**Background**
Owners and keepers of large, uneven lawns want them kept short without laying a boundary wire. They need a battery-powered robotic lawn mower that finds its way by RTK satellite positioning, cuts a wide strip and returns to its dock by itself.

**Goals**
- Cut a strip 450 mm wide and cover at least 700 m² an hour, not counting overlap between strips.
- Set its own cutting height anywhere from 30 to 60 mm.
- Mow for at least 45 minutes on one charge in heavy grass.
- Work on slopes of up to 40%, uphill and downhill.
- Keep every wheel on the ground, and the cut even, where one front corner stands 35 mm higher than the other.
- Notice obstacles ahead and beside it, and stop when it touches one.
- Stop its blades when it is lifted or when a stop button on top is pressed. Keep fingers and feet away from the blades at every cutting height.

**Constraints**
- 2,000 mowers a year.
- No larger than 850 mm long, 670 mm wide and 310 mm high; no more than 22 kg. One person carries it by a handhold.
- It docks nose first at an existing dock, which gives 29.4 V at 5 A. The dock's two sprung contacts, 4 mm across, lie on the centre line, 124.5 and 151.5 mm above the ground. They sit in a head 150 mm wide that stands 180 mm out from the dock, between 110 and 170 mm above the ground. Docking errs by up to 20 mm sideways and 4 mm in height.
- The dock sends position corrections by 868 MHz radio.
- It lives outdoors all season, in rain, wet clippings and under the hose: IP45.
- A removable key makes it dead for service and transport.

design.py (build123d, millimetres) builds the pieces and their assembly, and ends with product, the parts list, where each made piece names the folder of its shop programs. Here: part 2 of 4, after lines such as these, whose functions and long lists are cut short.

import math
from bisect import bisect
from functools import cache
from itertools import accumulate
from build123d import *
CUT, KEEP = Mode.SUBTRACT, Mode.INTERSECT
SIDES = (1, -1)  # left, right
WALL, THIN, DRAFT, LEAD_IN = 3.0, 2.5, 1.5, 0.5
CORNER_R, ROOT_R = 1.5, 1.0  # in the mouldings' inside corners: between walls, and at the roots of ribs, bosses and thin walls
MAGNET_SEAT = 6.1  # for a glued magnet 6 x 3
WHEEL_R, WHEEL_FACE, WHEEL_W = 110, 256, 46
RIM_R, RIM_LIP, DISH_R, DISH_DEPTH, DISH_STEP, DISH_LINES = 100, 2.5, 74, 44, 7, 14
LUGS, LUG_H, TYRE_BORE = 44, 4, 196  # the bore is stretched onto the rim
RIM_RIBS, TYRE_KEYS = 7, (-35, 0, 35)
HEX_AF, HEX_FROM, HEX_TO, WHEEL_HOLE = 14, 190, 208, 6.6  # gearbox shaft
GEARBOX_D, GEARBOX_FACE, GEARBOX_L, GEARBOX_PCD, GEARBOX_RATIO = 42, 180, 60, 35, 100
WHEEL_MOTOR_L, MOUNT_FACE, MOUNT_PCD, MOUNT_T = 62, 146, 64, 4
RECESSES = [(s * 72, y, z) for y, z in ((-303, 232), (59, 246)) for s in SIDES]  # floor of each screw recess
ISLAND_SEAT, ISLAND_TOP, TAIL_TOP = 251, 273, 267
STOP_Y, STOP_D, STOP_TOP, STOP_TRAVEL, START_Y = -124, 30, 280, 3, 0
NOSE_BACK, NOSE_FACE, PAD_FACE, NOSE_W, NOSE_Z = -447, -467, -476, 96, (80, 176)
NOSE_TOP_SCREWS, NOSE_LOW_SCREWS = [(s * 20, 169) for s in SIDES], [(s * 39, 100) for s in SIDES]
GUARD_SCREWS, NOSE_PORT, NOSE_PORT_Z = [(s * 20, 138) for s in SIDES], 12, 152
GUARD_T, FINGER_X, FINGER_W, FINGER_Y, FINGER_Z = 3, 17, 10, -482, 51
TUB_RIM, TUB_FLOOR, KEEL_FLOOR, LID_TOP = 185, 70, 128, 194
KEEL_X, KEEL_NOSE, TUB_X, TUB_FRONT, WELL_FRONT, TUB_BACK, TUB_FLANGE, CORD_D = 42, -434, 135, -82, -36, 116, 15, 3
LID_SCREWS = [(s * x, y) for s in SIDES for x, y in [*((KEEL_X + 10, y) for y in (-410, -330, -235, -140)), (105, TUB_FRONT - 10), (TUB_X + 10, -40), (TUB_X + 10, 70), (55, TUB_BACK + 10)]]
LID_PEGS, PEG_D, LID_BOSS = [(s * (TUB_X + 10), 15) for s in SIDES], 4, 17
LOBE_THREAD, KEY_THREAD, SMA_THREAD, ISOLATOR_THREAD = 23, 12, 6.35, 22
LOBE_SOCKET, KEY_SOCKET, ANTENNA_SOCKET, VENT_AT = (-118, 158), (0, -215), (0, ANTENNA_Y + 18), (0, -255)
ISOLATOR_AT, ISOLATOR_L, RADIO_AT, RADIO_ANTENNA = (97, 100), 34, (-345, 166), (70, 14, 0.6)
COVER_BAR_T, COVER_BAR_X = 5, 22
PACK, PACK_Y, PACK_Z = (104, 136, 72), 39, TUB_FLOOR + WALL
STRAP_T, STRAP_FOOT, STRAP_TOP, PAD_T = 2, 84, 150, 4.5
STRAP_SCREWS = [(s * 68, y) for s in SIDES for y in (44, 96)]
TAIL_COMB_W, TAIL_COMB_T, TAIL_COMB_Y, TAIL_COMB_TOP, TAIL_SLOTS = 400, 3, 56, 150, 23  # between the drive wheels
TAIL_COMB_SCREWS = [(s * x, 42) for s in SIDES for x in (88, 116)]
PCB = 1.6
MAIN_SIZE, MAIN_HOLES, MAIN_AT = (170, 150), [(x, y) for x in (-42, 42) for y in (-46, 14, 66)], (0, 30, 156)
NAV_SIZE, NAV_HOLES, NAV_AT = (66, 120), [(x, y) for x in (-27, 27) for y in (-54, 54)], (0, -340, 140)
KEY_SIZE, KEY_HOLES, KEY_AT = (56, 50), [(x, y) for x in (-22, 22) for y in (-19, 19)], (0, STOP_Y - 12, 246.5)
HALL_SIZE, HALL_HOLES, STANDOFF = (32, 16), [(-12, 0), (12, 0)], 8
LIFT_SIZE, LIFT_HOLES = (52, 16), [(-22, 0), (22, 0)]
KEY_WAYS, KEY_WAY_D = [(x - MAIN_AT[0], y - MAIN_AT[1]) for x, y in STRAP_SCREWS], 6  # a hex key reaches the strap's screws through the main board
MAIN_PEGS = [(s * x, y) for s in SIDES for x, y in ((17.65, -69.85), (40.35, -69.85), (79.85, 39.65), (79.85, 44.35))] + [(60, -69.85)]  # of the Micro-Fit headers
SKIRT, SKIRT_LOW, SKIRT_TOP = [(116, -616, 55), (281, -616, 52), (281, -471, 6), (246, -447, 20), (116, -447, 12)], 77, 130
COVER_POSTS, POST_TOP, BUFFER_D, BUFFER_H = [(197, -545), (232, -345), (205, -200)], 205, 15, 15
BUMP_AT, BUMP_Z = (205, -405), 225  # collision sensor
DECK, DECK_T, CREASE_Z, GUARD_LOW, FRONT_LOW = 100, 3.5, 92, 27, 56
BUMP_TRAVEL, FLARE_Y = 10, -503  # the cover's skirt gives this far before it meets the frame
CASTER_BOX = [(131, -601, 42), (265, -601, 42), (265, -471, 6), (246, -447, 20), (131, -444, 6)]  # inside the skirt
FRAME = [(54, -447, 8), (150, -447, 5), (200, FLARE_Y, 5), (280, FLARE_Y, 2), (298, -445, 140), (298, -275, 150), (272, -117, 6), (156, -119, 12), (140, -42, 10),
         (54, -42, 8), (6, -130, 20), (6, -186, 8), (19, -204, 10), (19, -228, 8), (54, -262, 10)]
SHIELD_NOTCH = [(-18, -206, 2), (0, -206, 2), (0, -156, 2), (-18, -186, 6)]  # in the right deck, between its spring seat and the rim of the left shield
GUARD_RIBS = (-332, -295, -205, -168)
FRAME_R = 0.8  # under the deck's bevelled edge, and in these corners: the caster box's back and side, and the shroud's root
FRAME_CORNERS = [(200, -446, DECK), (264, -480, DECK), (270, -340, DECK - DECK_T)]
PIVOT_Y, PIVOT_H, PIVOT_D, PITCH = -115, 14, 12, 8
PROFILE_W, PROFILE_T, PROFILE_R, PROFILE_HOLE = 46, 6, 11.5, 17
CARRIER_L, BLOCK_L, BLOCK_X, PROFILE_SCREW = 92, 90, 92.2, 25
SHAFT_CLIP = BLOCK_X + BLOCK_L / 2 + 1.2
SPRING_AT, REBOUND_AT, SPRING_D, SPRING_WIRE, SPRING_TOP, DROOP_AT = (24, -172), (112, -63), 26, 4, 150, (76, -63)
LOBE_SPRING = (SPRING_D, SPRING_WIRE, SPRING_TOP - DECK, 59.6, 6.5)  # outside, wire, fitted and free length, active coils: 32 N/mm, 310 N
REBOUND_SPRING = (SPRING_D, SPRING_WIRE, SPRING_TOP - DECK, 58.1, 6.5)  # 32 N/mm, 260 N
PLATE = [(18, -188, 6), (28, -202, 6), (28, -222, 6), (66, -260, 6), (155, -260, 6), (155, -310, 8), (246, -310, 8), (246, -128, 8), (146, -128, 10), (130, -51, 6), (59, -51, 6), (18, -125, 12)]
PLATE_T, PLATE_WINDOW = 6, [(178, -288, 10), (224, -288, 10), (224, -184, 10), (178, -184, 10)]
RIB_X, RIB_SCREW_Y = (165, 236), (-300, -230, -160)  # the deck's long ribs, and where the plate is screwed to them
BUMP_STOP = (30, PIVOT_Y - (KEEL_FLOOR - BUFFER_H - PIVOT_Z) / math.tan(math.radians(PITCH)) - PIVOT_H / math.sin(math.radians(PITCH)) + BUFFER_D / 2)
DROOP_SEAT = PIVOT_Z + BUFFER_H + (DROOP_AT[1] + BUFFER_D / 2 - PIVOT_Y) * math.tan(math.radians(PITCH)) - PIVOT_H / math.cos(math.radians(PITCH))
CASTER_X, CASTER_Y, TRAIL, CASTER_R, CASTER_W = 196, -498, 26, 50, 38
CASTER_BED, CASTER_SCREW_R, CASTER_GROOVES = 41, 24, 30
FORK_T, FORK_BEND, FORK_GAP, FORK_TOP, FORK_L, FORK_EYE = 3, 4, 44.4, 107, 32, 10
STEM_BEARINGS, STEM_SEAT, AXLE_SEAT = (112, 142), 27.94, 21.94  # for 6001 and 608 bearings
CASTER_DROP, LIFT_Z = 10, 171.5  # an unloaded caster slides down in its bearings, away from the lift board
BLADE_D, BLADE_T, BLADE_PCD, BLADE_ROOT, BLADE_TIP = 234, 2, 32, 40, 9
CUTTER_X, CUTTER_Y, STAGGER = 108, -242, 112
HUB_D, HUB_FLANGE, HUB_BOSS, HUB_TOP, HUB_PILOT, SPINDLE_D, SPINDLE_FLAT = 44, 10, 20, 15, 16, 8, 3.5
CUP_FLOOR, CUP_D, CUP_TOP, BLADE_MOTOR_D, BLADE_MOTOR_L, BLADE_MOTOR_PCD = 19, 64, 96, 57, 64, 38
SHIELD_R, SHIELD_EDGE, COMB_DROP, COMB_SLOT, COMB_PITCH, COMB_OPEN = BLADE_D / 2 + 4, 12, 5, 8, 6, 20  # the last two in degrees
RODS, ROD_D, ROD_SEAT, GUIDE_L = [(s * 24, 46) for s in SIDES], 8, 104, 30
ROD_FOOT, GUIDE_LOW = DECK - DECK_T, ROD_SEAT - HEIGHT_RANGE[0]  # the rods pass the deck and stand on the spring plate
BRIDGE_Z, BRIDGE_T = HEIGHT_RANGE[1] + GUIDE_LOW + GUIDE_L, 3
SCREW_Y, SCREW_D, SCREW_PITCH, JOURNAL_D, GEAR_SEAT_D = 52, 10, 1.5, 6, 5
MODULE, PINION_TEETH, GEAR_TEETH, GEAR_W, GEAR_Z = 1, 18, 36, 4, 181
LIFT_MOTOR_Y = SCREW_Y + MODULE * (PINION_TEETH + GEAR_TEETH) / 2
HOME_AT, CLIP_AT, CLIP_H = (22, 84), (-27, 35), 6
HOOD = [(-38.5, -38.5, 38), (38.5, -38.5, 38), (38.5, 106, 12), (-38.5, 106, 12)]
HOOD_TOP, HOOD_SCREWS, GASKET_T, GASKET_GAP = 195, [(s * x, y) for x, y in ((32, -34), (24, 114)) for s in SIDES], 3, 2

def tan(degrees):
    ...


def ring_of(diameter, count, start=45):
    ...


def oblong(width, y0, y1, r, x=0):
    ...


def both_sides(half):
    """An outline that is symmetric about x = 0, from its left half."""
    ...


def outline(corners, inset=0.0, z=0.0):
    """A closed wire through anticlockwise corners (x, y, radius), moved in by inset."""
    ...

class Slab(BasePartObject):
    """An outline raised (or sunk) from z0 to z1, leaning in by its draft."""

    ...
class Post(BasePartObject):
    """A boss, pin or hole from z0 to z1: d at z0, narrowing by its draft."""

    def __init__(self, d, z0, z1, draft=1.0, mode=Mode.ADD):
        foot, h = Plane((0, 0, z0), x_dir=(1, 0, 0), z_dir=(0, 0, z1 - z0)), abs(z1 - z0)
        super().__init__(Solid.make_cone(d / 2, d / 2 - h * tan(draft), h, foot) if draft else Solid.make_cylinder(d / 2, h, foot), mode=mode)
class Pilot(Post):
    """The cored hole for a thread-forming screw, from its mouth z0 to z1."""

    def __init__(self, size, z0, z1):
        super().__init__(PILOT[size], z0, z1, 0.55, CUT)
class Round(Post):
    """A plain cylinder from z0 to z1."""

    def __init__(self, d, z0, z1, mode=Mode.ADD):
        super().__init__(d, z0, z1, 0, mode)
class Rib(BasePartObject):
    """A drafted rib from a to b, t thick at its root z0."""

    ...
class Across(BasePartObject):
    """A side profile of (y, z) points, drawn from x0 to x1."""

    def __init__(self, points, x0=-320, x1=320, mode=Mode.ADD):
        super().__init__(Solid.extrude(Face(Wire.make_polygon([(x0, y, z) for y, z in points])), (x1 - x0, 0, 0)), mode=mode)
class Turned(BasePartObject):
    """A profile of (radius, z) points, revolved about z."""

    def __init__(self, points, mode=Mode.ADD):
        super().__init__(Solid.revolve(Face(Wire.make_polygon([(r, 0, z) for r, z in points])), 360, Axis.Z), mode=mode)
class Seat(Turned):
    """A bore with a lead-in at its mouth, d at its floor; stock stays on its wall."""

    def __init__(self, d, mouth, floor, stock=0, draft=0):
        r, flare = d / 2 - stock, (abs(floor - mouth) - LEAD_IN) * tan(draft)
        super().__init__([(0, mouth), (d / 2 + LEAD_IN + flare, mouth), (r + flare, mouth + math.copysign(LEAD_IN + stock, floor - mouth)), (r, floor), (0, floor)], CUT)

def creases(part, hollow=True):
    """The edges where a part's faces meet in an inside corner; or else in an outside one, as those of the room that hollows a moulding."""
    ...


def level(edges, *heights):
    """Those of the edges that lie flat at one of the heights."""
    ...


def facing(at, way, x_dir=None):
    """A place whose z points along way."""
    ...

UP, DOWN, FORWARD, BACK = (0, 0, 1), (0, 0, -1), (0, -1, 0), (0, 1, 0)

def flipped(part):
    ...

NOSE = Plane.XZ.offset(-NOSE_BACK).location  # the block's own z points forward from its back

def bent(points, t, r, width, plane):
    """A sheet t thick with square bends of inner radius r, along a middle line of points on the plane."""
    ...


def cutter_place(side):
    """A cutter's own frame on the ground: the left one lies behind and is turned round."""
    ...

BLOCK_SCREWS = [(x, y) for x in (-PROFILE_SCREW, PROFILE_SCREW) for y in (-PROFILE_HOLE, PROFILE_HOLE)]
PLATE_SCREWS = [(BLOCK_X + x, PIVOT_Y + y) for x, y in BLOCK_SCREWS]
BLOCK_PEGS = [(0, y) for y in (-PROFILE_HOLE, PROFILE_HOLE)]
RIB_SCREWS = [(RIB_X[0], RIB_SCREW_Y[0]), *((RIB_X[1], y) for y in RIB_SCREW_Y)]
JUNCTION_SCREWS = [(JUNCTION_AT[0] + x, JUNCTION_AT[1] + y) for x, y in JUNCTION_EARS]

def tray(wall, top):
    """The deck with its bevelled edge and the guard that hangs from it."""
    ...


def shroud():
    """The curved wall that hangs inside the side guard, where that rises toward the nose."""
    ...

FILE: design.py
@cache
def frame_body():
    """The left frame before its cutter seat: deck, side guard, caster box and tower, cover posts and ribs."""
    under = DECK - DECK_T
    with BuildPart() as room:
        add(tray(WALL, under))
        fillet(level(room.edges(), under), FRAME_R)
        Slab(CASTER_BOX, GUARD_LOW - 6, SKIRT_TOP - DECK_T, WALL - 1.2, draft=1)
        with Locations(*COVER_POSTS):
            Post(22, under - 1, POST_TOP - WALL, draft=2)
        with Locations(BUMP_AT):
            Post(38, under - 1, BUMP_Z - THIN, draft=1.5)
        fillet(level(creases(room.part, False), SKIRT_TOP - DECK_T, POST_TOP - WALL, BUMP_Z - THIN), CORNER_R)
    with BuildPart() as p:
        add(tray(0, DECK))
        with Locations(*COVER_POSTS[1:]):
            Post(27, under, POST_TOP, draft=2)
        with Locations(BUMP_AT):
            Post(43, under, BUMP_Z, draft=1.5)
        for x, end in zip(RIB_X, (RIB_SCREW_Y[0], RIB_SCREW_Y[-1])):
            Rib((x, -452), (x, end), under + 1, 124, 2.8)
        for x, y, top in ((66, -436, 108), (66, -385, 108), *((RIB_X[0], y, 123) for y in (BUMP_AT[1], COVER_POSTS[1][1], RIB_SCREW_Y[0])), (*COVER_POSTS[2], 123)):
            Rib((x, y), (RIB_X[x > 100] + 1, y), under + 1, top, 2.8)
        with Locations(*RIB_SCREWS):
            Post(9, under + 1, DECK + 14)
        fillet([e for e in creases(p.part) if level([e], DECK) or e.bounding_box().size.Z > 6 and e.center().Z > DECK], ROOT_R)
        Slab(CASTER_BOX, CREASE_Z - 3, SKIRT_TOP, draft=1)
        with Locations(COVER_POSTS[0]):
            Post(27, under, POST_TOP, draft=2)
        with Locations(*[outline(FRAME, 0.5).closest_points(Vector(FRAME[5][0], y))[0] for y in GUARD_RIBS]):
            Post(6.4, GUARD_LOW, CREASE_Z - 4, draft=1.1)
        add(room.part, mode=CUT)
        Across([(-640, 0), (-640, SKIRT_LOW), (-510, SKIRT_LOW), (-450, 66), (-390, FRONT_LOW), (-335, 46), (-280, GUARD_LOW), (-280, 0)], mode=CUT)
        Slab([(-20, -438, 2), (140, -438, 2), (268, -140, 2), (268, -30, 2), (-20, -30, 2)], 0, CREASE_Z - 3, -4, draft=4, mode=CUT)
        Slab(oblong(78, -460, -430, 2, 162), 0, CREASE_Z - 3, -4.7, draft=5, mode=CUT)
        Slab(oblong(40, FLARE_Y - 9, -455, 2, 254), 0, CREASE_Z - 3, -4.7, draft=5, mode=CUT)  # room for the caster to swing
        Slab(oblong(40, -212, -138, 2, 3), CREASE_Z - 6, under - 1.5, -0.5, draft=5, mode=CUT)  # room for the other lobe's shield
        add(shroud())
        with Locations((CASTER_X, CASTER_Y)):  # tower for the stem's bearings
            Post(33.4, SKIRT_TOP - 1, STEM_BEARINGS[1] + 8, draft=0.6)
            Post(33.4, SKIRT_TOP - 1, STEM_BEARINGS[0], draft=0.6)
            for k in range(3):
                with Locations(Rot(0, 0, 60 * k)):
                    Rib((-31, 0), (31, 0), SKIRT_TOP - 1, STEM_BEARINGS[1])
            Post(26.4, STEM_BEARINGS[0], STEM_BEARINGS[1] + 8, draft=0.6, mode=CUT)
            with Locations(*LIFT_HOLES):
                Post(7.4, SKIRT_TOP - 1, LIFT_Z, draft=0.6)
                Pilot(2.9, LIFT_Z, LIFT_Z - 8)
        with Locations(*COVER_POSTS):
            Round(4.5, POST_TOP - WALL, POST_TOP, mode=CUT)
        with Locations(*[(BUMP_AT[0] + x, BUMP_AT[1] + y) for x, y in HALL_HOLES]):
            Post(6.6, BUMP_Z - 1, BUMP_Z + 8)
            Pilot(2.9, BUMP_Z + 8, BUMP_Z - 1)
        with Locations(*JUNCTION_SCREWS):
            Post(8, under + 1, DECK - 11)
            Pilot(3.5, DECK, DECK - 11)
        with Locations(*PLATE_SCREWS):
            Round(5.5, under, DECK, mode=CUT)
        with Locations(*RIB_SCREWS):
            Pilot(4.2, under, DECK + 11.5)
        with Locations(*[(BLOCK_X + x, PIVOT_Y + y) for x, y in BLOCK_PEGS]):
            Post(PEG_D - 0.1, DECK, DECK + 5, draft=5)
        with Locations(SPRING_AT, REBOUND_AT):
            Post(SPRING_D - 2 * SPRING_WIRE - 0.6, DECK - 1, DECK + 4, draft=8)
            Post(11, DECK + 4, DECK, draft=3, mode=CUT)
        tower = [e for e in creases(p.part) if e.center().Y < CASTER_Y + 38 and SKIRT_TOP - 0.1 < e.center().Z < STEM_BEARINGS[1]]
        fillet([e for e in tower if level([e], SKIRT_TOP) or e.bounding_box().size.Z > 6], ROOT_R)
        corners = creases(p.part)
        fillet([corners.sort_by_distance(at)[0] for at in FRAME_CORNERS], FRAME_R)
    return p.part


def lobe_frame(side, stock=0):
    with BuildPart() as p:
        add(frame_body() if side > 0 else flipped(frame_body()))
        if side < 0:
            Slab(SHIELD_NOTCH, CREASE_Z, DECK + 1, 0.3, draft=-4, mode=CUT)
        with Locations((side * CASTER_X, CASTER_Y)):
            Seat(STEM_SEAT, STEM_BEARINGS[0], STEM_BEARINGS[0] + 8, stock)
            Seat(STEM_SEAT, STEM_BEARINGS[1] + 8, STEM_BEARINGS[1], stock)
        with Locations(cutter_place(side)):
            Round(CUP_D + 5, DECK - DECK_T, DECK, mode=CUT)
            with Locations(*RODS):
                Post(12.5, DECK - 1, ROD_SEAT)
                Seat(ROD_D + 0.1, ROD_SEAT, ROD_FOOT)
            with Locations((0, SCREW_Y)):
                Post(14, DECK - 1, DECK + 2.5)
                Seat(7.98, DECK + 2.5, DECK - DECK_T)
            with Locations(*HOOD_SCREWS):
                Post(8, DECK - DECK_T + 1, DECK - 10)
                Post(7.2, DECK - 1, DECK + GASKET_GAP)  # the hood stands on these
                Pilot(3.5, DECK + GASKET_GAP, DECK - 10)
    return p.part


@cache
def make_left_frame():
    return lobe_frame(1)


@cache
def make_right_frame():
    return lobe_frame(-1)


# ---------------------------------------------------------------- wheels; their own z is the axle, pointing outward

RIM_BACK, HUB_FLOOR = -WHEEL_W, -DISH_DEPTH


def dish(drop):
    """The bowl of the rim, as a solid that reaches out past its face; drop moves it inward."""
    with BuildPart() as p:
        with BuildSketch(Plane.XZ):
            with BuildLine():
                bowl = ThreePointArc((11 + drop * 0.3, HUB_FLOOR - drop), (46 + drop * 0.55, -30 - drop * 0.82), (DISH_R - 1 + drop * 0.85, -DISH_STEP - drop * 0.55))
                Polyline(bowl @ 1, (DISH_R + 0.7 + drop * 0.85, 5), (0, 5), (0, HUB_FLOOR - drop), bowl @ 0)
            make_face()
        revolve(axis=Axis.Z)
    return p.part


def tyre_keys(play, z0, z1):
    """Keys on two sides of the rim's bed, all along the way that the mould's slides draw."""
    with BuildPart() as p:
        for s in SIDES:
            for y in TYRE_KEYS:
                with Locations(facing((s * (RIM_R - 12), y, (z0 + z1) / 2), (s, 0, 0))):
                    Slab(oblong(5.4, (z1 - z0) / 2, (z0 - z1) / 2, 0.6), 0, 16, -play, draft=1)
        Round(2 * (RIM_R + 1.8 + play), RIM_BACK - 5, 0, mode=KEEP)
        Round(TYRE_BORE - 1 + 3 * (not play), RIM_BACK - 5, 0, mode=CUT)
    return p.part


@cache
def rim_shell():
    """The rim with its bed still filled between the lips."""
    with BuildPart() as room:
        Post(2 * (RIM_R - 2.6), RIM_BACK - THIN, -WALL, draft=0.6)
        add(dish(WALL + 0.6), mode=CUT)
        fillet(level(creases(room.part, False), -WALL), CORNER_R)
        with PolarLocations(0, RIM_RIBS, 180 / RIM_RIBS):
            Rib((8, 0), (RIM_R - 1, 0), 0, RIM_BACK + 3, 2.8, 0.6, mode=CUT)
        fillet([e for e in creases(room.part, False) if e.center().Z > RIM_BACK + 3.1], ROOT_R)
    with BuildPart() as lines:
        with PolarLocations(0, DISH_LINES):
            Rib((16, 0), (DISH_R - 3, 0), 2, HUB_FLOOR - 2, 2.2, 0.6)
            Rib((DISH_R - 11, 0), (DISH_R - 11, 6), 2, HUB_FLOOR / 2, 1.8, 0.6)
        add(dish(0.6), mode=KEEP)
    with BuildPart() as p:
        Turned([(0, 0), (RIM_R + RIM_LIP - 0.6, 0), (RIM_R + RIM_LIP, -THIN), (RIM_R + RIM_LIP + 0.1, RIM_BACK), (RIM_R + RIM_LIP + 0.2, RIM_BACK - THIN), (0, RIM_BACK - THIN)])
        add(room.part, mode=CUT)
        Post(22.6, HUB_FLOOR, HEX_FROM - WHEEL_FACE, draft=0.6)
        add([dish(0), lines.part], mode=CUT)
        with BuildSketch(Plane.XY.offset(HEX_FROM - WHEEL_FACE)):
            RegularPolygon((HEX_AF + 0.36) / 2, 6, major_radius=False)
        extrude(amount=HEX_TO - HEX_FROM, taper=0.55, mode=CUT)
    return p.part


@cache
def rim_blank():
    """The tyre's bed lies between two lips."""
    with BuildPart() as p:
        add(rim_shell())
        Turned([(RIM_R + 0.2, -THIN), (RIM_R + 5, -THIN), (RIM_R + 5, RIM_BACK), (RIM_R + 0.2, RIM_BACK)], mode=CUT)
        add(tyre_keys(0, -THIN - 3, RIM_BACK + 3))
    return p.part


@cache
def make_rim():
    with BuildPart() as p:
        add(rim_blank())
        Round(WHEEL_HOLE, HEX_TO - WHEEL_FACE, HUB_FLOOR, mode=CUT)
    return p.part


TYRE_MID = (RIM_BACK - THIN) / 2


@cache
def make_tyre():
    bed = WHEEL_R - LUG_H
    with BuildPart() as p:
        Turned([(TYRE_BORE / 2 + 0.3, -THIN), (bed - 1, -THIN), (bed, -THIN - 2), (bed, RIM_BACK + 2), (bed - 1, RIM_BACK), (TYRE_BORE / 2 + 0.3, RIM_BACK), (TYRE_BORE / 2, TYRE_MID)])
        for end, start in ((-THIN, 0), (RIM_BACK, 180 / LUGS)):  # two staggered rows of lugs
            way = math.copysign(1, TYRE_MID - end)
            side = Wire.make_polygon([(bed - 2, -3.5, end + way * 0.5), (WHEEL_R - 2, -3.5, end + way * 1.5), (WHEEL_R - 0.05, -3.5, end + way * 5), (WHEEL_R - 0.05, -3.5, TYRE_MID), (bed - 2, -3.5, TYRE_MID)])
            with PolarLocations(0, LUGS, start):
                add(Solid.extrude(Face(side), (0, 7, 0)))
        add(tyre_keys(0.1, 0, RIM_BACK - THIN), mode=CUT)
    return p.part


CASTER_SCREWS = ring_of(2 * CASTER_SCREW_R, 3, 0)


def caster_half(outer, stock=0):
    """Half a caster wheel, from the middle plane out; the outer one takes the screw heads."""
    face = CASTER_W / 2
    with BuildPart() as room:
        Post(2 * (CASTER_BED - 2), 0, face - THIN, draft=0.6)
        Post(27, face, 0, draft=0.6, mode=CUT)
        with Locations(*CASTER_SCREWS):
            Post(7.4, face, 0, draft=0.6, mode=CUT)
            if outer:
                Post(10.4, face, face - 5.5, mode=CUT)
        fillet(level(creases(room.part, False), face - THIN, face - 5.5), ROOT_R)
    with BuildPart() as p:
        Post(2 * CASTER_BED + 0.3, face - 2, 0, draft=0.6)
        Post(2 * CASTER_BED + 5, face - 2, face, draft=40)
        add(room.part, mode=CUT)
        Post(19.4, 0, face, draft=0.6, mode=CUT)
        Seat(AXLE_SEAT, face, face - 7, stock)
        with Locations(*CASTER_SCREWS):
            if outer:
                Post(3.5, face, 0, draft=0.55, mode=CUT)
                Post(6.2, face, face - 3, mode=CUT)
            else:
                Pilot(2.9, 0, face - THIN)
    return p.part


@cache
def make_caster_outer():
    return caster_half(True)


@cache
def make_caster_inner():
    return caster_half(False)


@cache
def make_caster_tyre():
    side = CASTER_W / 2 - 2
    with BuildPart() as p:
        with BuildSketch(Plane.XZ):
            with BuildLine():
                Polyline((CASTER_BED + 3, -side), (CASTER_BED - 0.1, -side), (CASTER_BED - 0.1, side), (CASTER_BED + 3, side))
                for s in SIDES:
                    TangentArc((CASTER_R, 0), (CASTER_BED + 3, s * side), tangent=(0, s))
            make_face()
        revolve(axis=Axis.Z)
        with PolarLocations(CASTER_R, CASTER_GROOVES, 180 / CASTER_GROOVES):
            Box(3.4, 3, CASTER_W, mode=CUT)
    return p.part


# ---------------------------------------------------------------- chassis

TUB = both_sides([(KEEL_X, KEEL_NOSE, 12), (KEEL_X, TUB_FRONT, 18), (TUB_X, TUB_FRONT, 12), (TUB_X, TUB_BACK, 18)])
MOUNT_SCREWS, GEARBOX_SCREWS = ring_of(MOUNT_PCD, 4), ring_of(GEARBOX_PCD, 4)
CARRIER_SCREWS = [(x, PIVOT_Y + y) for x, y in BLOCK_SCREWS]
NAV_SCREWS = [(NAV_AT[0] + x, NAV_AT[1] + y) for x, y in NAV_HOLES]
SPRING_SEATS = [(s * x, y) for s in SIDES for x, y in (SPRING_AT, REBOUND_AT)]
BUFFER_SEATS = [(s * x, y, z) for s in SIDES for x, y, z in ((*BUMP_STOP, KEEL_FLOOR), (*DROOP_AT, DROOP_SEAT))]
NOSE_INSERTS, GUARD_BACK, INSERT_HOLE = NOSE_TOP_SCREWS + GUARD_SCREWS, NOSE_BACK + GUARD_T, 9
MOUNT_RING, MOUNT_BORE, TUB_SIDE = 56, 50, TUB_X - 3


def axle_place(side, x):
    """A place on the rear axle, facing outward."""
    return facing((side * x, 0, WHEEL_R), (side, 0, 0))


def on_wall(x, y, z, way):
    """A place on the tub's leaning wall, under the point (x, y) of its rim, facing out."""
    way = Vector(way)
    return facing(Vector(x, y, z) - way * ((TUB_RIM - z) * tan(DRAFT)), way - Vector(0, 0, tan(DRAFT)), (-way.Y, way.X, 0))


LOBE_SOCKETS = [on_wall(s * KEEL_X, *LOBE_SOCKET, (s, 0, 0)) for s in SIDES]
ISOLATOR, RADIO = on_wall(ISOLATOR_AT[0], TUB_BACK, ISOLATOR_AT[1], BACK), on_wall(KEEL_X, *RADIO_AT, (1, 0, 0))
WALL_HOLES = [*((at, LOBE_THREAD + 0.5) for at in LOBE_SOCKETS), (ISOLATOR, ISOLATOR_THREAD + 0.5)]


def insert_hole(size, mouth, way):
    Round(size + 0.96, mouth, mouth + way * INSERT_HOLE, mode=CUT)


def tub_body(wall):
    """The shallow keel with its wings, and the well for the pack and the wheel motors."""
    with BuildPart() as p:
        Slab(TUB, TUB_RIM, TUB_FLOOR + wall, wall)
        Across([(-500, 0), (-500, KEEL_FLOOR + wall), (WELL_FRONT + wall, KEEL_FLOOR + wall), (WELL_FRONT + wall + KEEL_FLOOR * tan(DRAFT), 0)], mode=CUT)
        fillet(creases(p.part), CORNER_R + wall)
        corners = [e for e in creases(p.part, False) if e.center().Z < TUB_RIM - 1]
        fillet(corners if wall == WALL else level(corners, TUB_FLOOR + wall), CORNER_R + WALL - wall)
    return p.part


@cache
def tub_shell():
    """The tub without what its three slides form."""
    floor = KEEL_FLOOR + WALL - 1
    with BuildPart() as pockets:
        with Locations(*SPRING_SEATS):
            Post(SPRING_D + 8.6, floor, SPRING_TOP + WALL, draft=2)
        for y in (PIVOT_Y - PROFILE_HOLE, PIVOT_Y + PROFILE_HOLE):  # these lead the springs' pull from the carrier to the walls
            Rib((-KEEL_X, y), (KEEL_X, y), floor, KEEL_FLOOR + 11, 2.8)
        add(tub_body(WALL / 2), mode=KEEP)
    with BuildPart() as p:
        add(tub_body(0))
        Slab(TUB, TUB_RIM, TUB_RIM - 4.4, -TUB_FLANGE)
        with Locations(*LID_SCREWS):
            Post(8.8, TUB_RIM - 4, TUB_RIM - LID_BOSS)
        fillet(level(creases(p.part), TUB_RIM - 4.4), CORNER_R)
        with Locations(*LID_SCREWS):
            Pilot(4.2, TUB_RIM, TUB_RIM - LID_BOSS)
        add(tub_body(WALL), mode=CUT)
        add(Slab(TUB, TUB_RIM, TUB_RIM - 0.8 * CORD_D, -3.6, mode=Mode.PRIVATE) - Slab(TUB, TUB_RIM, TUB_RIM - CORD_D, 0.6, draft=-DRAFT, mode=Mode.PRIVATE), mode=CUT)
        add(pockets.part)
        with Locations(*SPRING_SEATS):
            Post(SPRING_D + 3, KEEL_FLOOR, SPRING_TOP, draft=2, mode=CUT)
        with Locations(*[(x, PIVOT_Y + y) for x, y in BLOCK_PEGS]):
            Post(PEG_D - 0.1, KEEL_FLOOR, KEEL_FLOOR - 5, draft=5)
        with Locations(*LID_PEGS):
            Post(PEG_D - 0.1, TUB_RIM, TUB_RIM + 5, draft=5)
        with Locations(*CARRIER_SCREWS):
            Post(12.4, floor, KEEL_FLOOR + 12)
            insert_hole(5, KEEL_FLOOR, 1)
        for x, y, z in BUFFER_SEATS:
            with Locations((x, y)):
                Post(10.4, floor, z + 12)
                if z < KEEL_FLOOR:
                    Post(12, floor, z)
                insert_hole(4, z, 1)
        with Locations(*NAV_SCREWS):
            Post(6.6, floor, NAV_AT[2])
            Pilot(2.9, NAV_AT[2], NAV_AT[2] - 7.5)
        with Locations(*STRAP_SCREWS):
            Post(10.4, PACK_Z - 1, STRAP_FOOT)
            insert_hole(4, STRAP_FOOT, -1)
        with Locations(*TAIL_COMB_SCREWS):
            Post(10.4, PACK_Z - 1, TUB_FLOOR + 12)
            insert_hole(4, TUB_FLOOR, 1)
        for s in SIDES:  # the pack's cradle
            Rib((s * (PACK[0] / 2 + 1.5), -20), (s * (PACK[0] / 2 + 1.5), 100), PACK_Z - 1, PACK_Z + 8)
            Rib((s * (PACK[0] / 2 + 1.5), 0), (s * (TUB_X - 4.5), 0), PACK_Z - 1, PACK_Z + 7)
            for y, wall in ((PACK_Y - PACK[1] / 2, WELL_FRONT + 2.7), (PACK_Y + PACK[1] / 2, TUB_BACK - 4.5)):
                Rib((s * 30, y + math.copysign(0.1, wall - y)), (s * 30, wall), PACK_Z - 1, PACK_Z + 30, 3, 0.55)
        for y in (-365, -315, -250):
            Rib((-KEEL_X + 3, y), (KEEL_X - 3, y), floor, floor + 5)
        fillet([e for e in level(creases(p.part), PACK_Z, KEEL_FLOOR + WALL, SPRING_TOP) if e.is_closed], ROOT_R)
    return p.part


@cache
def tub_blank():
    """With the motor rings and the nose's bosses, before the slides' pins."""
    with BuildPart() as bosses:
        with Locations(*[axle_place(s, TUB_SIDE) for s in SIDES]):
            Post(MOUNT_RING + 0.5, 0, MOUNT_FACE - TUB_SIDE)
            with Locations(*MOUNT_SCREWS):
                Post(10.6, 0, MOUNT_FACE - TUB_SIDE)
        with Locations(NOSE):
            for d, places in ((10.4, NOSE_INSERTS), (NOSE_PORT + 5.4, [(0, NOSE_PORT_Z)])):
                with Locations(*places):
                    Post(d, NOSE_BACK - KEEL_NOSE - 2, -GUARD_T)
    with BuildPart() as p:
        add(tub_shell())
        add(bosses.part)
        fillet([e for e in creases(p.part) if bosses.part.distance_to(e @ 0.5) < 0.01], ROOT_R)
    return p.part


@cache
def tub_moulding():
    with BuildPart() as p:
        add(tub_blank())
        with Locations(*[axle_place(s, MOUNT_FACE) for s in SIDES]):
            Post(MOUNT_BORE, 0, -24, draft=0.6, mode=CUT)
            with Locations(*MOUNT_SCREWS):
                insert_hole(4, 0, -1)
                Post(4.6, -INSERT_HOLE, -12.5, mode=CUT)
        with Locations(NOSE):
            with Locations(*NOSE_INSERTS):
                insert_hole(4, -GUARD_T, -1)
            with Locations((0, NOSE_PORT_Z)):
                Post(NOSE_PORT, -GUARD_T, -22, draft=0.6, mode=CUT)
    return p.part


@cache
def make_tub():
    with BuildPart() as p:
        add(tub_moulding())
        for at, d in WALL_HOLES:
            with Locations(at):
                Round(d, -WALL - 1, 1, mode=CUT)
    return p.part


BAR_SEAT = RECESSES[0][2] - WALL - COVER_BAR_T
LID_POSTS = [(s * COVER_BAR_X, RECESSES[0][1], BAR_SEAT) for s in SIDES] + [(x, y, z - WALL) for x, y, z in RECESSES[2:]]
VENT_THREAD = 12  # pitch 1.5


def lid(undersize):
    """The lid, with its vent's hole that much under the thread."""
    with BuildPart() as p:
        Slab(TUB, TUB_RIM, TUB_RIM + WALL, -TUB_FLANGE)
        Slab(TUB, TUB_RIM + 1, LID_TOP, 0.2, draft=5)
        Slab(TUB, TUB_RIM, LID_TOP - WALL, WALL, draft=5, mode=CUT)
        for x, y, top in LID_POSTS:
            with Locations((x, y)):
                Post(13 + 2 * (top - LID_TOP + 1) * tan(4), LID_TOP - 1, top, draft=4)
                Post(8 + 2 * (top - LID_TOP + WALL) * tan(4), LID_TOP - WALL, top - INSERT_HOLE - THIN, draft=4, mode=CUT)
                insert_hole(5, top, -1)
        for y in (-35, 25, 85):
            Rib((-TUB_X + 2, y), (TUB_X - 2, y), LID_TOP - 2, TUB_RIM + 0.5, 2)
        with Locations(VENT_AT):
            Post(VENT_THREAD + 6, LID_TOP - 1, LID_TOP - 8)
            Round(VENT_THREAD - undersize, LID_TOP - 8, LID_TOP, mode=CUT)
        for d, places in ((4.6, LID_SCREWS), (PEG_D + 0.3, LID_PEGS), (KEY_THREAD + 0.2, [KEY_SOCKET]), (SMA_THREAD + 0.15, [ANTENNA_SOCKET])):
            with Locations(*places):
                Round(d, TUB_RIM, LID_TOP, mode=CUT)
    return p.part


@cache
def make_lid():
    return lid(0)


COVER_BAR_SIZE = (2 * RECESSES[0][0] + 16, 20)


@cache
def make_cover_bar():
    """Carries the spine cover's two front screws, which lie outside the keel."""
    with BuildPart() as p:
        with BuildSketch():
            RectangleRounded(*COVER_BAR_SIZE, 6)
            for d, x in ((5, RECESSES[0][0]), (5.5, COVER_BAR_X)):
                with GridLocations(2 * x, 0, 2, 1):
                    Circle(d / 2, mode=CUT)
        extrude(amount=COVER_BAR_T)
    return p.part


MAIN_SCREWS = [(MAIN_AT[0] + x, MAIN_AT[1] + y) for x, y in MAIN_HOLES]
STRAP_LEG, STRAP_END, STRAP_Y, STRAP_NOTCH = PACK[0] / 2 + 5, 78, (-26, 104), (50, 34)


@cache
def make_strap():
    """Holds the pack down and carries the main board; its legs are cut back for the wheel motors."""
    top, foot = STRAP_TOP - STRAP_T / 2, STRAP_FOOT + STRAP_T / 2
    with BuildPart() as p:
        add(bent([(-STRAP_END, foot), (-STRAP_LEG, foot), (-STRAP_LEG, top), (STRAP_LEG, top), (STRAP_LEG, foot), (STRAP_END, foot)], STRAP_T, STRAP_T, STRAP_Y[1] - STRAP_Y[0], Plane.XZ.offset(-sum(STRAP_Y) / 2)))
        for s in SIDES:
            Across([(-40, 70), (STRAP_NOTCH[1], 70), (STRAP_NOTCH[1], 160), (-40, 160)], s * STRAP_NOTCH[0], s * 90, mode=CUT)
        for d, places in ((4.2, MAIN_SCREWS), (4.5, STRAP_SCREWS)):
            with Locations(*places):
                Round(d, STRAP_FOOT, STRAP_TOP, mode=CUT)
    return p.part


@cache
def make_tail_comb():
    """Keeps hands from the blades behind: it hangs from the tub between the drive wheels, and its ends stand up beside the tub."""
    t, wing, foot = TAIL_COMB_T, TAIL_COMB_W / 2 - TUB_X - 1, (Align.CENTER, Align.CENTER, Align.MIN)
    flange = TUB_FLOOR - t / 2
    with BuildPart() as p:
        add(bent([(TAIL_COMB_Y - 22, flange), (TAIL_COMB_Y, flange), (TAIL_COMB_Y, GUARD_LOW)], t, t, 2 * TUB_X - 10, Plane.YZ))
        with Locations((0, TAIL_COMB_Y, GUARD_LOW)):
            Box(TAIL_COMB_W, t, 35, align=foot)
            with GridLocations(TAIL_COMB_W - wing, 0, 2, 1):
                Box(wing, t, TAIL_COMB_TOP - GUARD_LOW, align=foot)
            with GridLocations(2 * COMB_SLOT, 0, TAIL_SLOTS, 1):
                Box(COMB_SLOT, 3 * t, 56, mode=CUT)
        with Locations(*TAIL_COMB_SCREWS):
            Round(4.5, TUB_FLOOR - t, TUB_FLOOR, mode=CUT)
    return p.part


PAD = oblong(66, -58, 58, 5)


@cache
def make_pad():
    with BuildPart() as p:
        Slab(PAD, 0, PAD_T, draft=0)
    return p.part


MOUNT_L, SHAFT_SEAL, GEARBOX_PILOT = GEARBOX_FACE - MOUNT_FACE, (17, 23, 3), 23


@cache
def make_mount():
    """Holds a wheel gearmotor by its face and closes the tub's side; z = 0 lies on the tub."""
    with BuildPart() as p:
        Post(MOUNT_RING + 3, 0, MOUNT_T)
        with Locations(*MOUNT_SCREWS):
            Post(12, 0, MOUNT_T)
        Post(GEARBOX_D + 7.2, MOUNT_T, MOUNT_L + MOUNT_T, draft=0.6)
        Post(MOUNT_BORE - 0.4, 0, -2)
        with PolarLocations(0, 4):
            Rib((GEARBOX_D / 2 + 1, 0), (MOUNT_RING / 2 + 0.5, 0), MOUNT_T - 1, MOUNT_L - 10, 2.6)
        Post(GEARBOX_D + 1.2, -2, MOUNT_L, draft=0.6, mode=CUT)
        Turned([(24.95, 0), (27.65, 0), (27.6, 1.5), (25, 1.5)], mode=CUT)  # for an O-ring 50 x 2
        Seat(GEARBOX_PILOT, MOUNT_L + MOUNT_T, MOUNT_L)
        for places, z in ((MOUNT_SCREWS, 0), (GEARBOX_SCREWS, MOUNT_L)):
            with Locations(*places):
                Round(4.4, z, z + MOUNT_T, mode=CUT)
    return p.part


# ---------------------------------------------------------------- lobe pivot

PROFILE_BORE = 11


def pivot_profile():
    """The extruded section of carrier and blocks: a foot, and an eye PIVOT_H above its sole."""
    with BuildSketch() as section:
        with Locations((0, PROFILE_T / 2)):
            Rectangle(PROFILE_W, PROFILE_T)
        with Locations((0, PIVOT_H)):
            Circle(PROFILE_R)
        with Locations((0, PIVOT_H / 2)):
            Rectangle(2 * PROFILE_R, PIVOT_H)
        fillet([v for v in section.vertices() if v.Y < PROFILE_T + 1], 1)
    return section.sketch


def pivot_bar(length, bore, hole):
    with BuildPart() as p:
        extrude(Plane.YZ * pivot_profile(), amount=length / 2, both=True)
        with Locations(facing((0, 0, PIVOT_H), (1, 0, 0))):
            for s in SIDES:
                Seat(bore, s * length / 2, 0)
        for d, places in ((hole, BLOCK_SCREWS), (PEG_D, BLOCK_PEGS)):
            with Locations(*places):
                Round(d, 0, PROFILE_T, mode=CUT)
    return p.part


@cache
def make_carrier():
    with BuildPart() as p:
        add(pivot_bar(CARRIER_L, PIVOT_D, 5.5))
        Round(4, PIVOT_H, PIVOT_H + PROFILE_R, mode=CUT)  # M4 set screw
    return p.part


@cache
def make_pivot_block():
    return pivot_bar(BLOCK_L, PIVOT_D + 2, 5)


def clip_groove(z, d, groove, t):
    """The points of a shaft's profile round an E-clip's groove that begins at z."""
    return [(d / 2, z), (groove / 2, z), (groove / 2, z + t), (d / 2, z + t)]


def grooved_pin(d, end, clip, groove, width, lead_in):
    half = [*clip_groove(clip, d, groove, width), (d / 2, end - lead_in), (d / 2 - lead_in, end), (0, end)]
    with BuildPart() as p:
        Turned([(r, -z) for r, z in reversed(half)] + half)
    return p.part


SLIP, CLIP_10, CLIP_6 = 0.04, 1.3, 0.9  # what comes off a sliding shaft; widths of the clips' grooves
SHAFT_END = SHAFT_CLIP + CLIP_10 + 3


@cache
def make_pivot_shaft():
    return grooved_pin(PIVOT_D - SLIP, SHAFT_END, SHAFT_CLIP, 10, CLIP_10, 1)


@cache
def make_spring_plate():
    """The lobe's backbone under its deck: it takes ribs, rods, springs and buffers to the pivot block. Turned over for the right lobe, it has the holes of both."""
    seen = lambda side, places: [(abs(at.X), at.Y) for at in ((cutter_place(side) * Pos(place)).position for place in places)]
    with BuildPart() as p:
        Slab(PLATE, 0, PLATE_T, draft=0)
        Slab(PLATE_WINDOW, 0, PLATE_T, draft=0, mode=CUT)
        for d, places in ((5.5, PLATE_SCREWS), (4.6, RIB_SCREWS), (4.5, seen(1, RODS) + seen(-1, RODS)), (CUP_D + 5, seen(1, [(0, 0)])), (9, seen(1, HOOD_SCREWS))):
            with Locations(*places):
                Round(d, 0, PLATE_T, mode=CUT)
    return p.part


def coil(outer, wire, length):
    with BuildPart() as p:
        Round(outer, 0, length)
        Round(outer - 2 * wire, 0, length, mode=CUT)
    return p.part


STOP_SPRING = (14, 1, STOP_TOP - THIN - ISLAND_SEAT, 32, 5)


@cache
def make_lobe_spring():
    return coil(*LOBE_SPRING[:3])


@cache
def make_rebound_spring():
    return coil(*REBOUND_SPRING[:3])


@cache
def make_stop_spring():
    return coil(*STOP_SPRING[:3])


# ---------------------------------------------------------------- caster forks

FORK_HOLE, FORK_OUT, FORK_SHOULDER = 10, FORK_GAP / 2 + FORK_T, FORK_TOP - 10


def fork_leg():
    """A leg's outline in (y, z), from the shoulders down round the axle."""
    eye, shoulders = Vector(TRAIL, CASTER_R), [Vector(s * FORK_L / 2, FORK_SHOULDER) for s in SIDES]
    touch = [eye + (top - eye).normalized().rotate(Axis.Z, -s * math.degrees(math.acos(FORK_EYE / (top - eye).length))) * FORK_EYE for s, top in zip(SIDES, shoulders)]
    with BuildSketch() as leg:
        with BuildLine():
            Polyline(touch[0], *shoulders, touch[1])
            ThreePointArc(touch[1], eye - (0, FORK_EYE), touch[0])
        make_face()
    return leg.sketch


@cache
def make_fork():
    """Its own z is the swivel axis, from the ground."""
    top, leg = FORK_TOP - FORK_T / 2, FORK_OUT - FORK_T / 2
    with BuildPart() as p:
        add(bent([(-leg, FORK_SHOULDER), (-leg, top), (leg, top), (leg, FORK_SHOULDER)], FORK_T, FORK_BEND, FORK_L, Plane.XZ))
        for s in SIDES:
            extrude(Plane.YZ.offset(s * FORK_OUT) * fork_leg(), amount=FORK_T, dir=(-s, 0, 0))
        Round(FORK_HOLE + 0.2, FORK_TOP - FORK_T, FORK_TOP, mode=CUT)
        with Locations(facing((0, TRAIL, CASTER_R), (1, 0, 0))):
            Round(AXLE_D, -FORK_OUT, FORK_OUT, mode=CUT)
    return p.part


STEM_D, STEM_COLLAR, STEM_CLIP = 12 - SLIP, 16, STEM_BEARINGS[1] + 8 + CASTER_DROP
STEM_TOP, STEM_THREAD = STEM_CLIP + CLIP_10 + 3, 7


@cache
def make_stem():
    r, foot = STEM_D / 2, FORK_TOP - FORK_T
    with BuildPart() as p:
        Turned([(0, foot), (FORK_HOLE / 2 - 0.5, foot), (FORK_HOLE / 2, foot + 0.5), (FORK_HOLE / 2, FORK_TOP), (STEM_COLLAR / 2, FORK_TOP), (STEM_COLLAR / 2, STEM_BEARINGS[0]),
                (r, STEM_BEARINGS[0]), *clip_groove(STEM_CLIP, STEM_D, 10, CLIP_10), (r, STEM_TOP - 1), (r - 1, STEM_TOP), (0, STEM_TOP)])
        Round(3, STEM_TOP, STEM_TOP - STEM_THREAD, mode=CUT)  # M3, for the lift magnet
        Round(2.5, STEM_TOP, STEM_TOP - STEM_THREAD - 3, mode=CUT)
    return p.part


AXLE_D, AXLE_CLIP = 8, FORK_OUT + 0.3
AXLE_END = AXLE_CLIP + CLIP_6 + 2


@cache
def make_axle():
    return grooved_pin(AXLE_D - SLIP, AXLE_END, AXLE_CLIP, 6, CLIP_6, 0.6)


# ---------------------------------------------------------------- cutters; z = 0 is the blade's underside

BLADE_SCREWS, BLADE_MOTOR_SCREWS = ring_of(BLADE_PCD, 4), ring_of(BLADE_MOTOR_PCD, 4)
MOTOR_SEAT, MOTOR_PILOT, SPINDLE_SEAL, HUB_SET_Z = CUP_FLOOR + WALL, 25, (10, 17, 3), 6
EDGE_FROM, BEVEL, EDGE_LAND, RUN_OUT = 70, 25, 0.2, 0.5  # the edges are ground from this radius outward, at this angle
BLADE_ARM = [(BLADE_ROOT * 0.7, -BLADE_ROOT * 0.7), (BLADE_D / 2 - 0.2, -BLADE_TIP / 2), (BLADE_D / 2 - 0.2, BLADE_TIP / 2)]


def turned(point, quarters):
    return tuple(Vector(*point).rotate(Axis.Z, 90 * quarters))[:2]

def blade_edges():
    """Both edges of each point, so that the blade cuts either way round; the steel lies to their left."""
    root, front, back = (Vector(*p) for p in BLADE_ARM)
    heel = Vector(root.X, -root.Y)
    share = (EDGE_FROM - root.X) / (front.X - root.X)
    arm = [(root + (front - root) * share, front + (front - root) * 0.05), (back + (back - heel) * 0.05, heel + (back - heel) * share)]
    return [[turned(tuple(end), k) for end in edge] for k in range(4) for edge in arm]


@cache
def blade_blank():
    with BuildPart() as p:
        with BuildSketch() as star:
            Polygon(*[turned(corner, k) for k in range(4) for corner in BLADE_ARM], align=None)
            fillet(star.vertices().sort_by_distance((0, 0, 0))[:4], 20)
            Circle(HUB_PILOT / 2 + 0.1, mode=CUT)
            with Locations(*BLADE_SCREWS):
                Circle(2.75, mode=CUT)
        extrude(amount=BLADE_T)
    return p.part


@cache
def make_blade():
    with BuildPart() as p:
        add(blade_blank())
        for a, b in blade_edges():
            run, wide = Vector(*b) - Vector(*a), 1.2 * BLADE_T / tan(BEVEL)
            with BuildSketch(Plane((*a, 0), x_dir=(-run.Y, run.X, 0), z_dir=run).offset(-RUN_OUT)):
                Polygon((-1, EDGE_LAND - tan(BEVEL)), (wide, EDGE_LAND + wide * tan(BEVEL)), (-1, EDGE_LAND + wide * tan(BEVEL)), align=None)
            extrude(amount=run.length + 2 * RUN_OUT, mode=CUT)
    return p.part


@cache
def make_hub():
    with BuildPart() as p:
        Turned([(SPINDLE_D / 2, 0), (HUB_PILOT / 2 - 0.5, 0), (HUB_PILOT / 2, 0.5), (HUB_PILOT / 2, BLADE_T), (HUB_D / 2, BLADE_T), (HUB_D / 2, HUB_FLANGE),
                (HUB_BOSS / 2, HUB_FLANGE), (HUB_BOSS / 2, HUB_TOP - 0.5), (HUB_BOSS / 2 - 0.5, HUB_TOP), (SPINDLE_D / 2, HUB_TOP)])
        with Locations(*BLADE_SCREWS):
            Round(5, BLADE_T, HUB_FLANGE, mode=CUT)
        with Locations(facing((0, 0, HUB_SET_Z), (1, 0, 0))):
            Round(4, 0, HUB_D / 2, mode=CUT)
    return p.part


TWIN_ANGLE, TWIN_EDGE = math.degrees(math.atan2(STAGGER, 2 * CUTTER_X)), SHIELD_R - 9  # the way to the other cutter, and the shield's edge there
SHIELD_KEY_WAY = tuple((cutter_place(1).inverse() * Pos(COVER_POSTS[2])).position)[:2]  # a hex key reaches the left cover's rear screw through it


@cache
def shield_casting():
    """Gives the motor's heat to the blade's wind. Its comb rings the blade, 5 below it at every height, and is open only toward the other cutter."""
    flat, slope = CUP_D / 2 + 8, tan(COMB_OPEN)
    with BuildPart() as p:
        Turned([(0, CUP_FLOOR), (0, CUP_FLOOR - WALL), (flat - 8, CUP_FLOOR - WALL), (flat, CUP_FLOOR - 2.3), (SHIELD_R - 2, SHIELD_EDGE - 2.3), (SHIELD_R - 0.7, SHIELD_EDGE - 3.6), (SHIELD_R, -COMB_DROP),
                (SHIELD_R + 2.6, -COMB_DROP), (SHIELD_R + 2.1, SHIELD_EDGE - 0.2), (flat, CUP_FLOOR)])
        with Locations(Rot(0, 0, TWIN_ANGLE)):
            Slab([(x, s * x * slope, 1) for x, s in ((TWIN_EDGE, -1), (2 * SHIELD_R, -1), (2 * SHIELD_R, 1), (TWIN_EDGE, 1))], -COMB_DROP, CUP_FLOOR, 0.8, draft=-3, mode=CUT)
        with Locations(*[Rot(0, 0, TWIN_ANGLE + angle) for angle in range(COMB_OPEN + COMB_PITCH + 1, 360 - COMB_OPEN - COMB_PITCH, COMB_PITCH)]):
            Rib((SHIELD_R - 4, 0), (SHIELD_R + 6, 0), -COMB_DROP, SHIELD_EDGE / 2, COMB_SLOT, 4, mode=CUT)
        with Locations(*BLADE_MOTOR_SCREWS):
            Post(4.4, CUP_FLOOR - WALL, CUP_FLOOR, draft=-5, mode=CUT)
        with Locations(SHIELD_KEY_WAY):
            Post(9, SHIELD_EDGE / 2, CUP_FLOOR, draft=-5, mode=CUT)
    return p.part


@cache
def make_shield():
    with BuildPart() as p:
        add(shield_casting())
        Round(SPINDLE_SEAL[1], CUP_FLOOR - WALL, CUP_FLOOR, mode=CUT)
    return p.part


NUT_D, NUT_L, NUT_FLANGE, GUIDE_TOP, HOME_TOP = 14.05, 12, (16, 1.5), GUIDE_LOW + GUIDE_L, GUIDE_LOW + GUIDE_L - 2
GUIDE_BORE, GUIDE_CORE, NUT_SEAT = ROD_D + 2, ROD_D + 1.4, 14
CUP_ARM = [(-26, 8, 2), (26, 8, 2), (33, 36, 10), (33, 91, 6), (15, 91, 6), (15, 63.5, 4), (-24, 61, 10), (-33, 45, 10)]


@cache
def cup_casting():
    """Holds the blade motor, leads its heat to the shield, and slides on the rods with its arm."""
    arm, middle = GUIDE_LOW + 1, GUIDE_LOW + GUIDE_L / 2
    with BuildPart() as p:
        Post(CUP_D, GUIDE_LOW, CUP_FLOOR, draft=0.65)
        Post(CUP_D, GUIDE_LOW, CUP_TOP, draft=1.2)
        Slab(CUP_ARM, GUIDE_LOW, GUIDE_LOW + WALL)
        for a, b in (((0, 20), (0, SCREW_Y)), *(((x / 2, y / 2), (x, y)) for x, y in RODS), *(((0, SCREW_Y), rod) for rod in RODS), (RODS[0], HOME_AT)):
            Rib(a, b, arm, GUIDE_LOW + NUT_L - 2, 3, 3)
        with Locations(*RODS):
            Post(16, arm, GUIDE_TOP)
            for mouth in (GUIDE_LOW, GUIDE_TOP):
                Post(GUIDE_CORE, mouth, middle, draft=2.5, mode=CUT)
        with Locations((0, SCREW_Y)):
            Post(NUT_SEAT + 6.6, arm, GUIDE_LOW + NUT_L, draft=3)
            Post(NUT_FLANGE[0] + 0.8, GUIDE_LOW, GUIDE_LOW + NUT_FLANGE[1], draft=5, mode=CUT)
            Post(NUT_SEAT - 0.5, GUIDE_LOW, GUIDE_LOW + NUT_L, draft=3, mode=CUT)
        with Locations(HOME_AT):
            Post(11.5, arm, HOME_TOP)
            Seat(MAGNET_SEAT, HOME_TOP, HOME_TOP - 3, draft=2)
            Post(5.2, HOME_TOP - 3, HOME_TOP - 12, draft=3, mode=CUT)
            Post(7, GUIDE_LOW, HOME_TOP - 14, draft=3, mode=CUT)
        Post(BLADE_MOTOR_D + 0.4, MOTOR_SEAT, CUP_TOP, draft=-1.1, mode=CUT)
        Seat(MOTOR_PILOT + 0.05, MOTOR_SEAT, CUP_FLOOR, draft=2)
        with Locations(*BLADE_MOTOR_SCREWS):
            Post(4.4, CUP_FLOOR, MOTOR_SEAT, draft=-5, mode=CUT)
    return p.part


@cache
def make_cup():
    with BuildPart() as p:
        add(cup_casting())
        with Locations(*RODS):
            Round(GUIDE_BORE, GUIDE_LOW, GUIDE_TOP, mode=CUT)
        with Locations((0, SCREW_Y)):
            Round(NUT_SEAT, GUIDE_LOW, GUIDE_LOW + NUT_L, mode=CUT)
    return p.part


# ---------------------------------------------------------------- height drives; z from the ground

ROD_THREAD = 9


@cache
def make_rod():
    r = (ROD_D - SLIP) / 2
    with BuildPart() as p:
        Turned([(0, ROD_FOOT), (r - 0.4, ROD_FOOT), (r, ROD_FOOT + 0.4), (r, BRIDGE_Z - 0.4), (r - 0.4, BRIDGE_Z), (0, BRIDGE_Z)])
        for end, way in ((ROD_FOOT, 1), (BRIDGE_Z, -1)):
            Round(4, end, end + way * ROD_THREAD, mode=CUT)
            Round(3.3, end, end + way * (ROD_THREAD + 3), mode=CUT)
    return p.part


THREAD_Z, SCREW_FOOT, GEAR_FOOT, GEAR_TOP = (DECK + 3.6, BRIDGE_Z - 1.1), DECK - 3, GEAR_Z - 3, GEAR_Z + GEAR_W


@cache
def make_lead_screw():
    journal, seat, r = (JOURNAL_D - SLIP) / 2, GEAR_SEAT_D / 2, SCREW_D / 2
    with BuildPart() as p:
        Turned([(0, SCREW_FOOT + 2), (2 * tan(30), SCREW_FOOT), (journal - 0.5, SCREW_FOOT), (journal, SCREW_FOOT + 0.5), (journal, THREAD_Z[0]), (r - 1, THREAD_Z[0]), (r, THREAD_Z[0] + 1), (r, THREAD_Z[1] - 1),
                (r - 1, THREAD_Z[1]), (journal, THREAD_Z[1]), (journal, GEAR_FOOT), (seat, GEAR_FOOT), (seat, GEAR_TOP - 0.5), (seat - 0.5, GEAR_TOP), (0, GEAR_TOP)])
    return p.part


@cache
def make_lead_nut():
    """Knurled outside; the cup rests on its flange."""
    r, t = NUT_FLANGE[0] / 2, NUT_FLANGE[1]
    with BuildPart() as p:
        Turned([(SCREW_D / 2, 0), (r, 0), (r, t), (NUT_D / 2, t), (NUT_D / 2, NUT_L - 0.5), (NUT_D / 2 - 0.5, NUT_L), (SCREW_D / 2, NUT_L)])
    return p.part


BRIDGE = [(-32, 30, 4), (-21, 30, 4), (-15, 38, 4), (31, 38, 5), (31, 102, 10), (-15, 102, 10), (-15, 56, 4), (-32, 56, 5)]
LIFT_MOTOR_SCREWS = [(s * 8.5, LIFT_MOTOR_Y) for s in SIDES]
HOME_SCREWS = [(HOME_AT[0] + y, HOME_AT[1] + x) for x, y in HALL_HOLES]
BRIDGE_HOLES = [(4.5, RODS), (JOURNAL_D + 2, [(0, SCREW_Y)]), (7.2, [(0, LIFT_MOTOR_Y)]), (3.4, LIFT_MOTOR_SCREWS), (4.2, HOME_SCREWS), (4, [CLIP_AT])]


@cache
def make_bridge():
    with BuildPart() as p:
        Slab(BRIDGE, 0, BRIDGE_T, draft=0)
        for d, places in BRIDGE_HOLES:
            with Locations(*places):
                Round(d, 0, BRIDGE_T, mode=CUT)
    return p.part


def spur(teeth, backlash=0.15, pressure=math.radians(20)):
    """An involute gear's outline, with a tooth on +x."""
    pitch = MODULE * teeth / 2
    base, root, tip = pitch * math.cos(pressure), pitch - 1.25 * MODULE, pitch + MODULE
    involute = lambda r: math.sqrt(max(r * r / base / base - 1, 0)) - math.acos(min(base / r, 1))
    half = lambda r: (math.pi * MODULE / 2 - backlash) / (2 * pitch) + involute(pitch) - involute(r)
    at = lambda r, angle: Vector(r * math.cos(angle), r * math.sin(angle))
    start = max(base, root + 0.3)
    edges = []
    for k in range(teeth):
        turn = 2 * math.pi * k / teeth
        for s in SIDES:
            edges.append(Edge.make_spline([at(r, turn + s * half(r)) for r in (start + (tip - start) * n / 3 for n in range(4))]))
            edges.append(Edge.make_line(at(root, turn + s * half(root)), at(start, turn + s * half(start))))
        edges.append(Edge.make_line(at(tip, turn - half(tip)), at(tip, turn + half(tip))))
        edges.append(Edge.make_line(at(root, turn + half(root)), at(root, turn + 2 * math.pi / teeth - half(root))))
    return Face(Wire(edges))


@cache
def make_gear():
    with BuildPart() as p:
        extrude(spur(GEAR_TEETH), amount=GEAR_W, dir=UP)
        Post(10, 0, GEAR_FOOT - GEAR_Z)
        Turned([(5, GEAR_W), (5.2, THIN), (14.3, THIN), (14.5, GEAR_W)], mode=CUT)
        Seat(GEAR_SEAT_D - 0.08, GEAR_FOOT - GEAR_Z, GEAR_W)
    return p.part


def d_shape(d, flat):
    """The section of a shaft with a flat toward +x."""
    with BuildSketch() as section:
        Circle(d / 2)
        with Locations((flat + d / 2, 0)):
            Rectangle(d, d, mode=CUT)
    return section.sketch


@cache
def make_pinion():
    with BuildPart() as p:
        extrude(spur(PINION_TEETH), amount=GEAR_W, dir=UP)
        Post(8.5, 0, GEAR_FOOT - GEAR_Z)
        extrude(d_shape(3.96, 1.48), amount=GEAR_W, both=True, mode=CUT)  # for a 4 mm shaft with a flat
    return p.part


HOOD_FOOT, HOOD_LOW, HOOD_DOOR = DECK + GASKET_GAP, 187, (73, 97, 124)  # the door for the leads: from, to, top
DOOR_LEADS = [(87, 115, 5), (LIFT_MOTOR_Y, 116, 4), (93, 107, 3)]  # y, z and diameter: blade motor, height motor, home board


def door(grow):
    first, last, top = HOOD_DOOR
    return [(first - grow, DECK), (last + grow, DECK), (last - 3 + grow, top + grow), (first + 3 - grow, top + grow)]


def hood_body(wall):
    with BuildPart() as p:
        Slab(HOOD, HOOD_FOOT, HOOD_TOP - wall, wall, draft=1)
        Across([(-40, HOOD_LOW - wall), (20, HOOD_TOP - wall), (20, 210), (-40, 210)], mode=CUT)
    return p.part


def hood_ear(x, y):
    """The outline of a lug that reaches from the hood's wall round one of its screws."""
    way = Vector(x, y).normalized() if y < 0 else Vector(0, 1)
    return [(*tuple(Vector(x, y) + way * u + Vector(-way.Y, way.X) * v)[:2], r) for u, v, r in ((-13, -5.5, 1), (5.5, -5.5, 5), (5.5, 5.5, 5), (-13, 5.5, 1))]


@cache
def make_hood():
    with BuildPart() as p:
        add(hood_body(0))
        for screw in HOOD_SCREWS:
            Slab(hood_ear(*screw), HOOD_FOOT, HOOD_FOOT + WALL)
        add(hood_body(2.2), mode=CUT)
        Across(door(0), -50, -30, mode=CUT)
        with Locations(*HOOD_SCREWS):
            Round(3.9, HOOD_FOOT, HOOD_FOOT + WALL, mode=CUT)
    return p.part


WIPER_D, GASKET_WINDOW = CUP_D - 2, oblong(66, 37, 101, 6)
GASKET, GASKET_HOLES = oblong(80, -42, 122, 8), [(WIPER_D, [(0, 0)]), (7.4, HOOD_SCREWS)]


@cache
def make_gasket():
    """Closed-cell foam: the hood squeezes it by a third, and it wipes the cup."""
    with BuildPart() as p:
        Slab(GASKET, 0, GASKET_T, draft=0)
        Slab(GASKET_WINDOW, 0, GASKET_T, draft=0, mode=CUT)
        for d, places in GASKET_HOLES:
            with Locations(*places):
                Round(d, 0, GASKET_T, mode=CUT)
    return p.part


# ---------------------------------------------------------------- boards

def bare_board(size, holes, others=()):
    with BuildPart() as p:
        with BuildSketch():
            RectangleRounded(*size, 2)
            for d, places in ((3.2, holes), *others):
                with Locations(*places):
                    Circle(d / 2, mode=CUT)
        extrude(amount=PCB)
    return p.part


@cache
def make_main_board():
    return bare_board(MAIN_SIZE, MAIN_HOLES, [(3, MAIN_PEGS), (KEY_WAY_D, KEY_WAYS)])


@cache
def make_navigation_board():
    return bare_board(NAV_SIZE, NAV_HOLES)


@cache
def make_key_board():
    return bare_board(KEY_SIZE, KEY_HOLES)


@cache
def make_hall_board():
    return bare_board(HALL_SIZE, HALL_HOLES)


@cache
def make_lift_board():
    return bare_board(LIFT_SIZE, LIFT_HOLES)


# ---------------------------------------------------------------- bought parts

HEADS = {"ISO4762": {4: (7, 4), 5: (8.5, 5)}, "ISO7380": {4: (7.6, 2.2), 5: (9.5, 2.75), 6: (10.5, 3.3)}, "ISO7045": {3: (5.6, 2.4)},
         "TAPPING": {2.2: (4.2, 1.8), 2.9: (5.5, 2.4), 3.5: (6.6, 2.9), 4.2: (8, 3.5)}}
KEYS = {"ISO4762": {4: 3, 5: 4}, "ISO7380": {4: 2.5, 5: 3, 6: 4}}
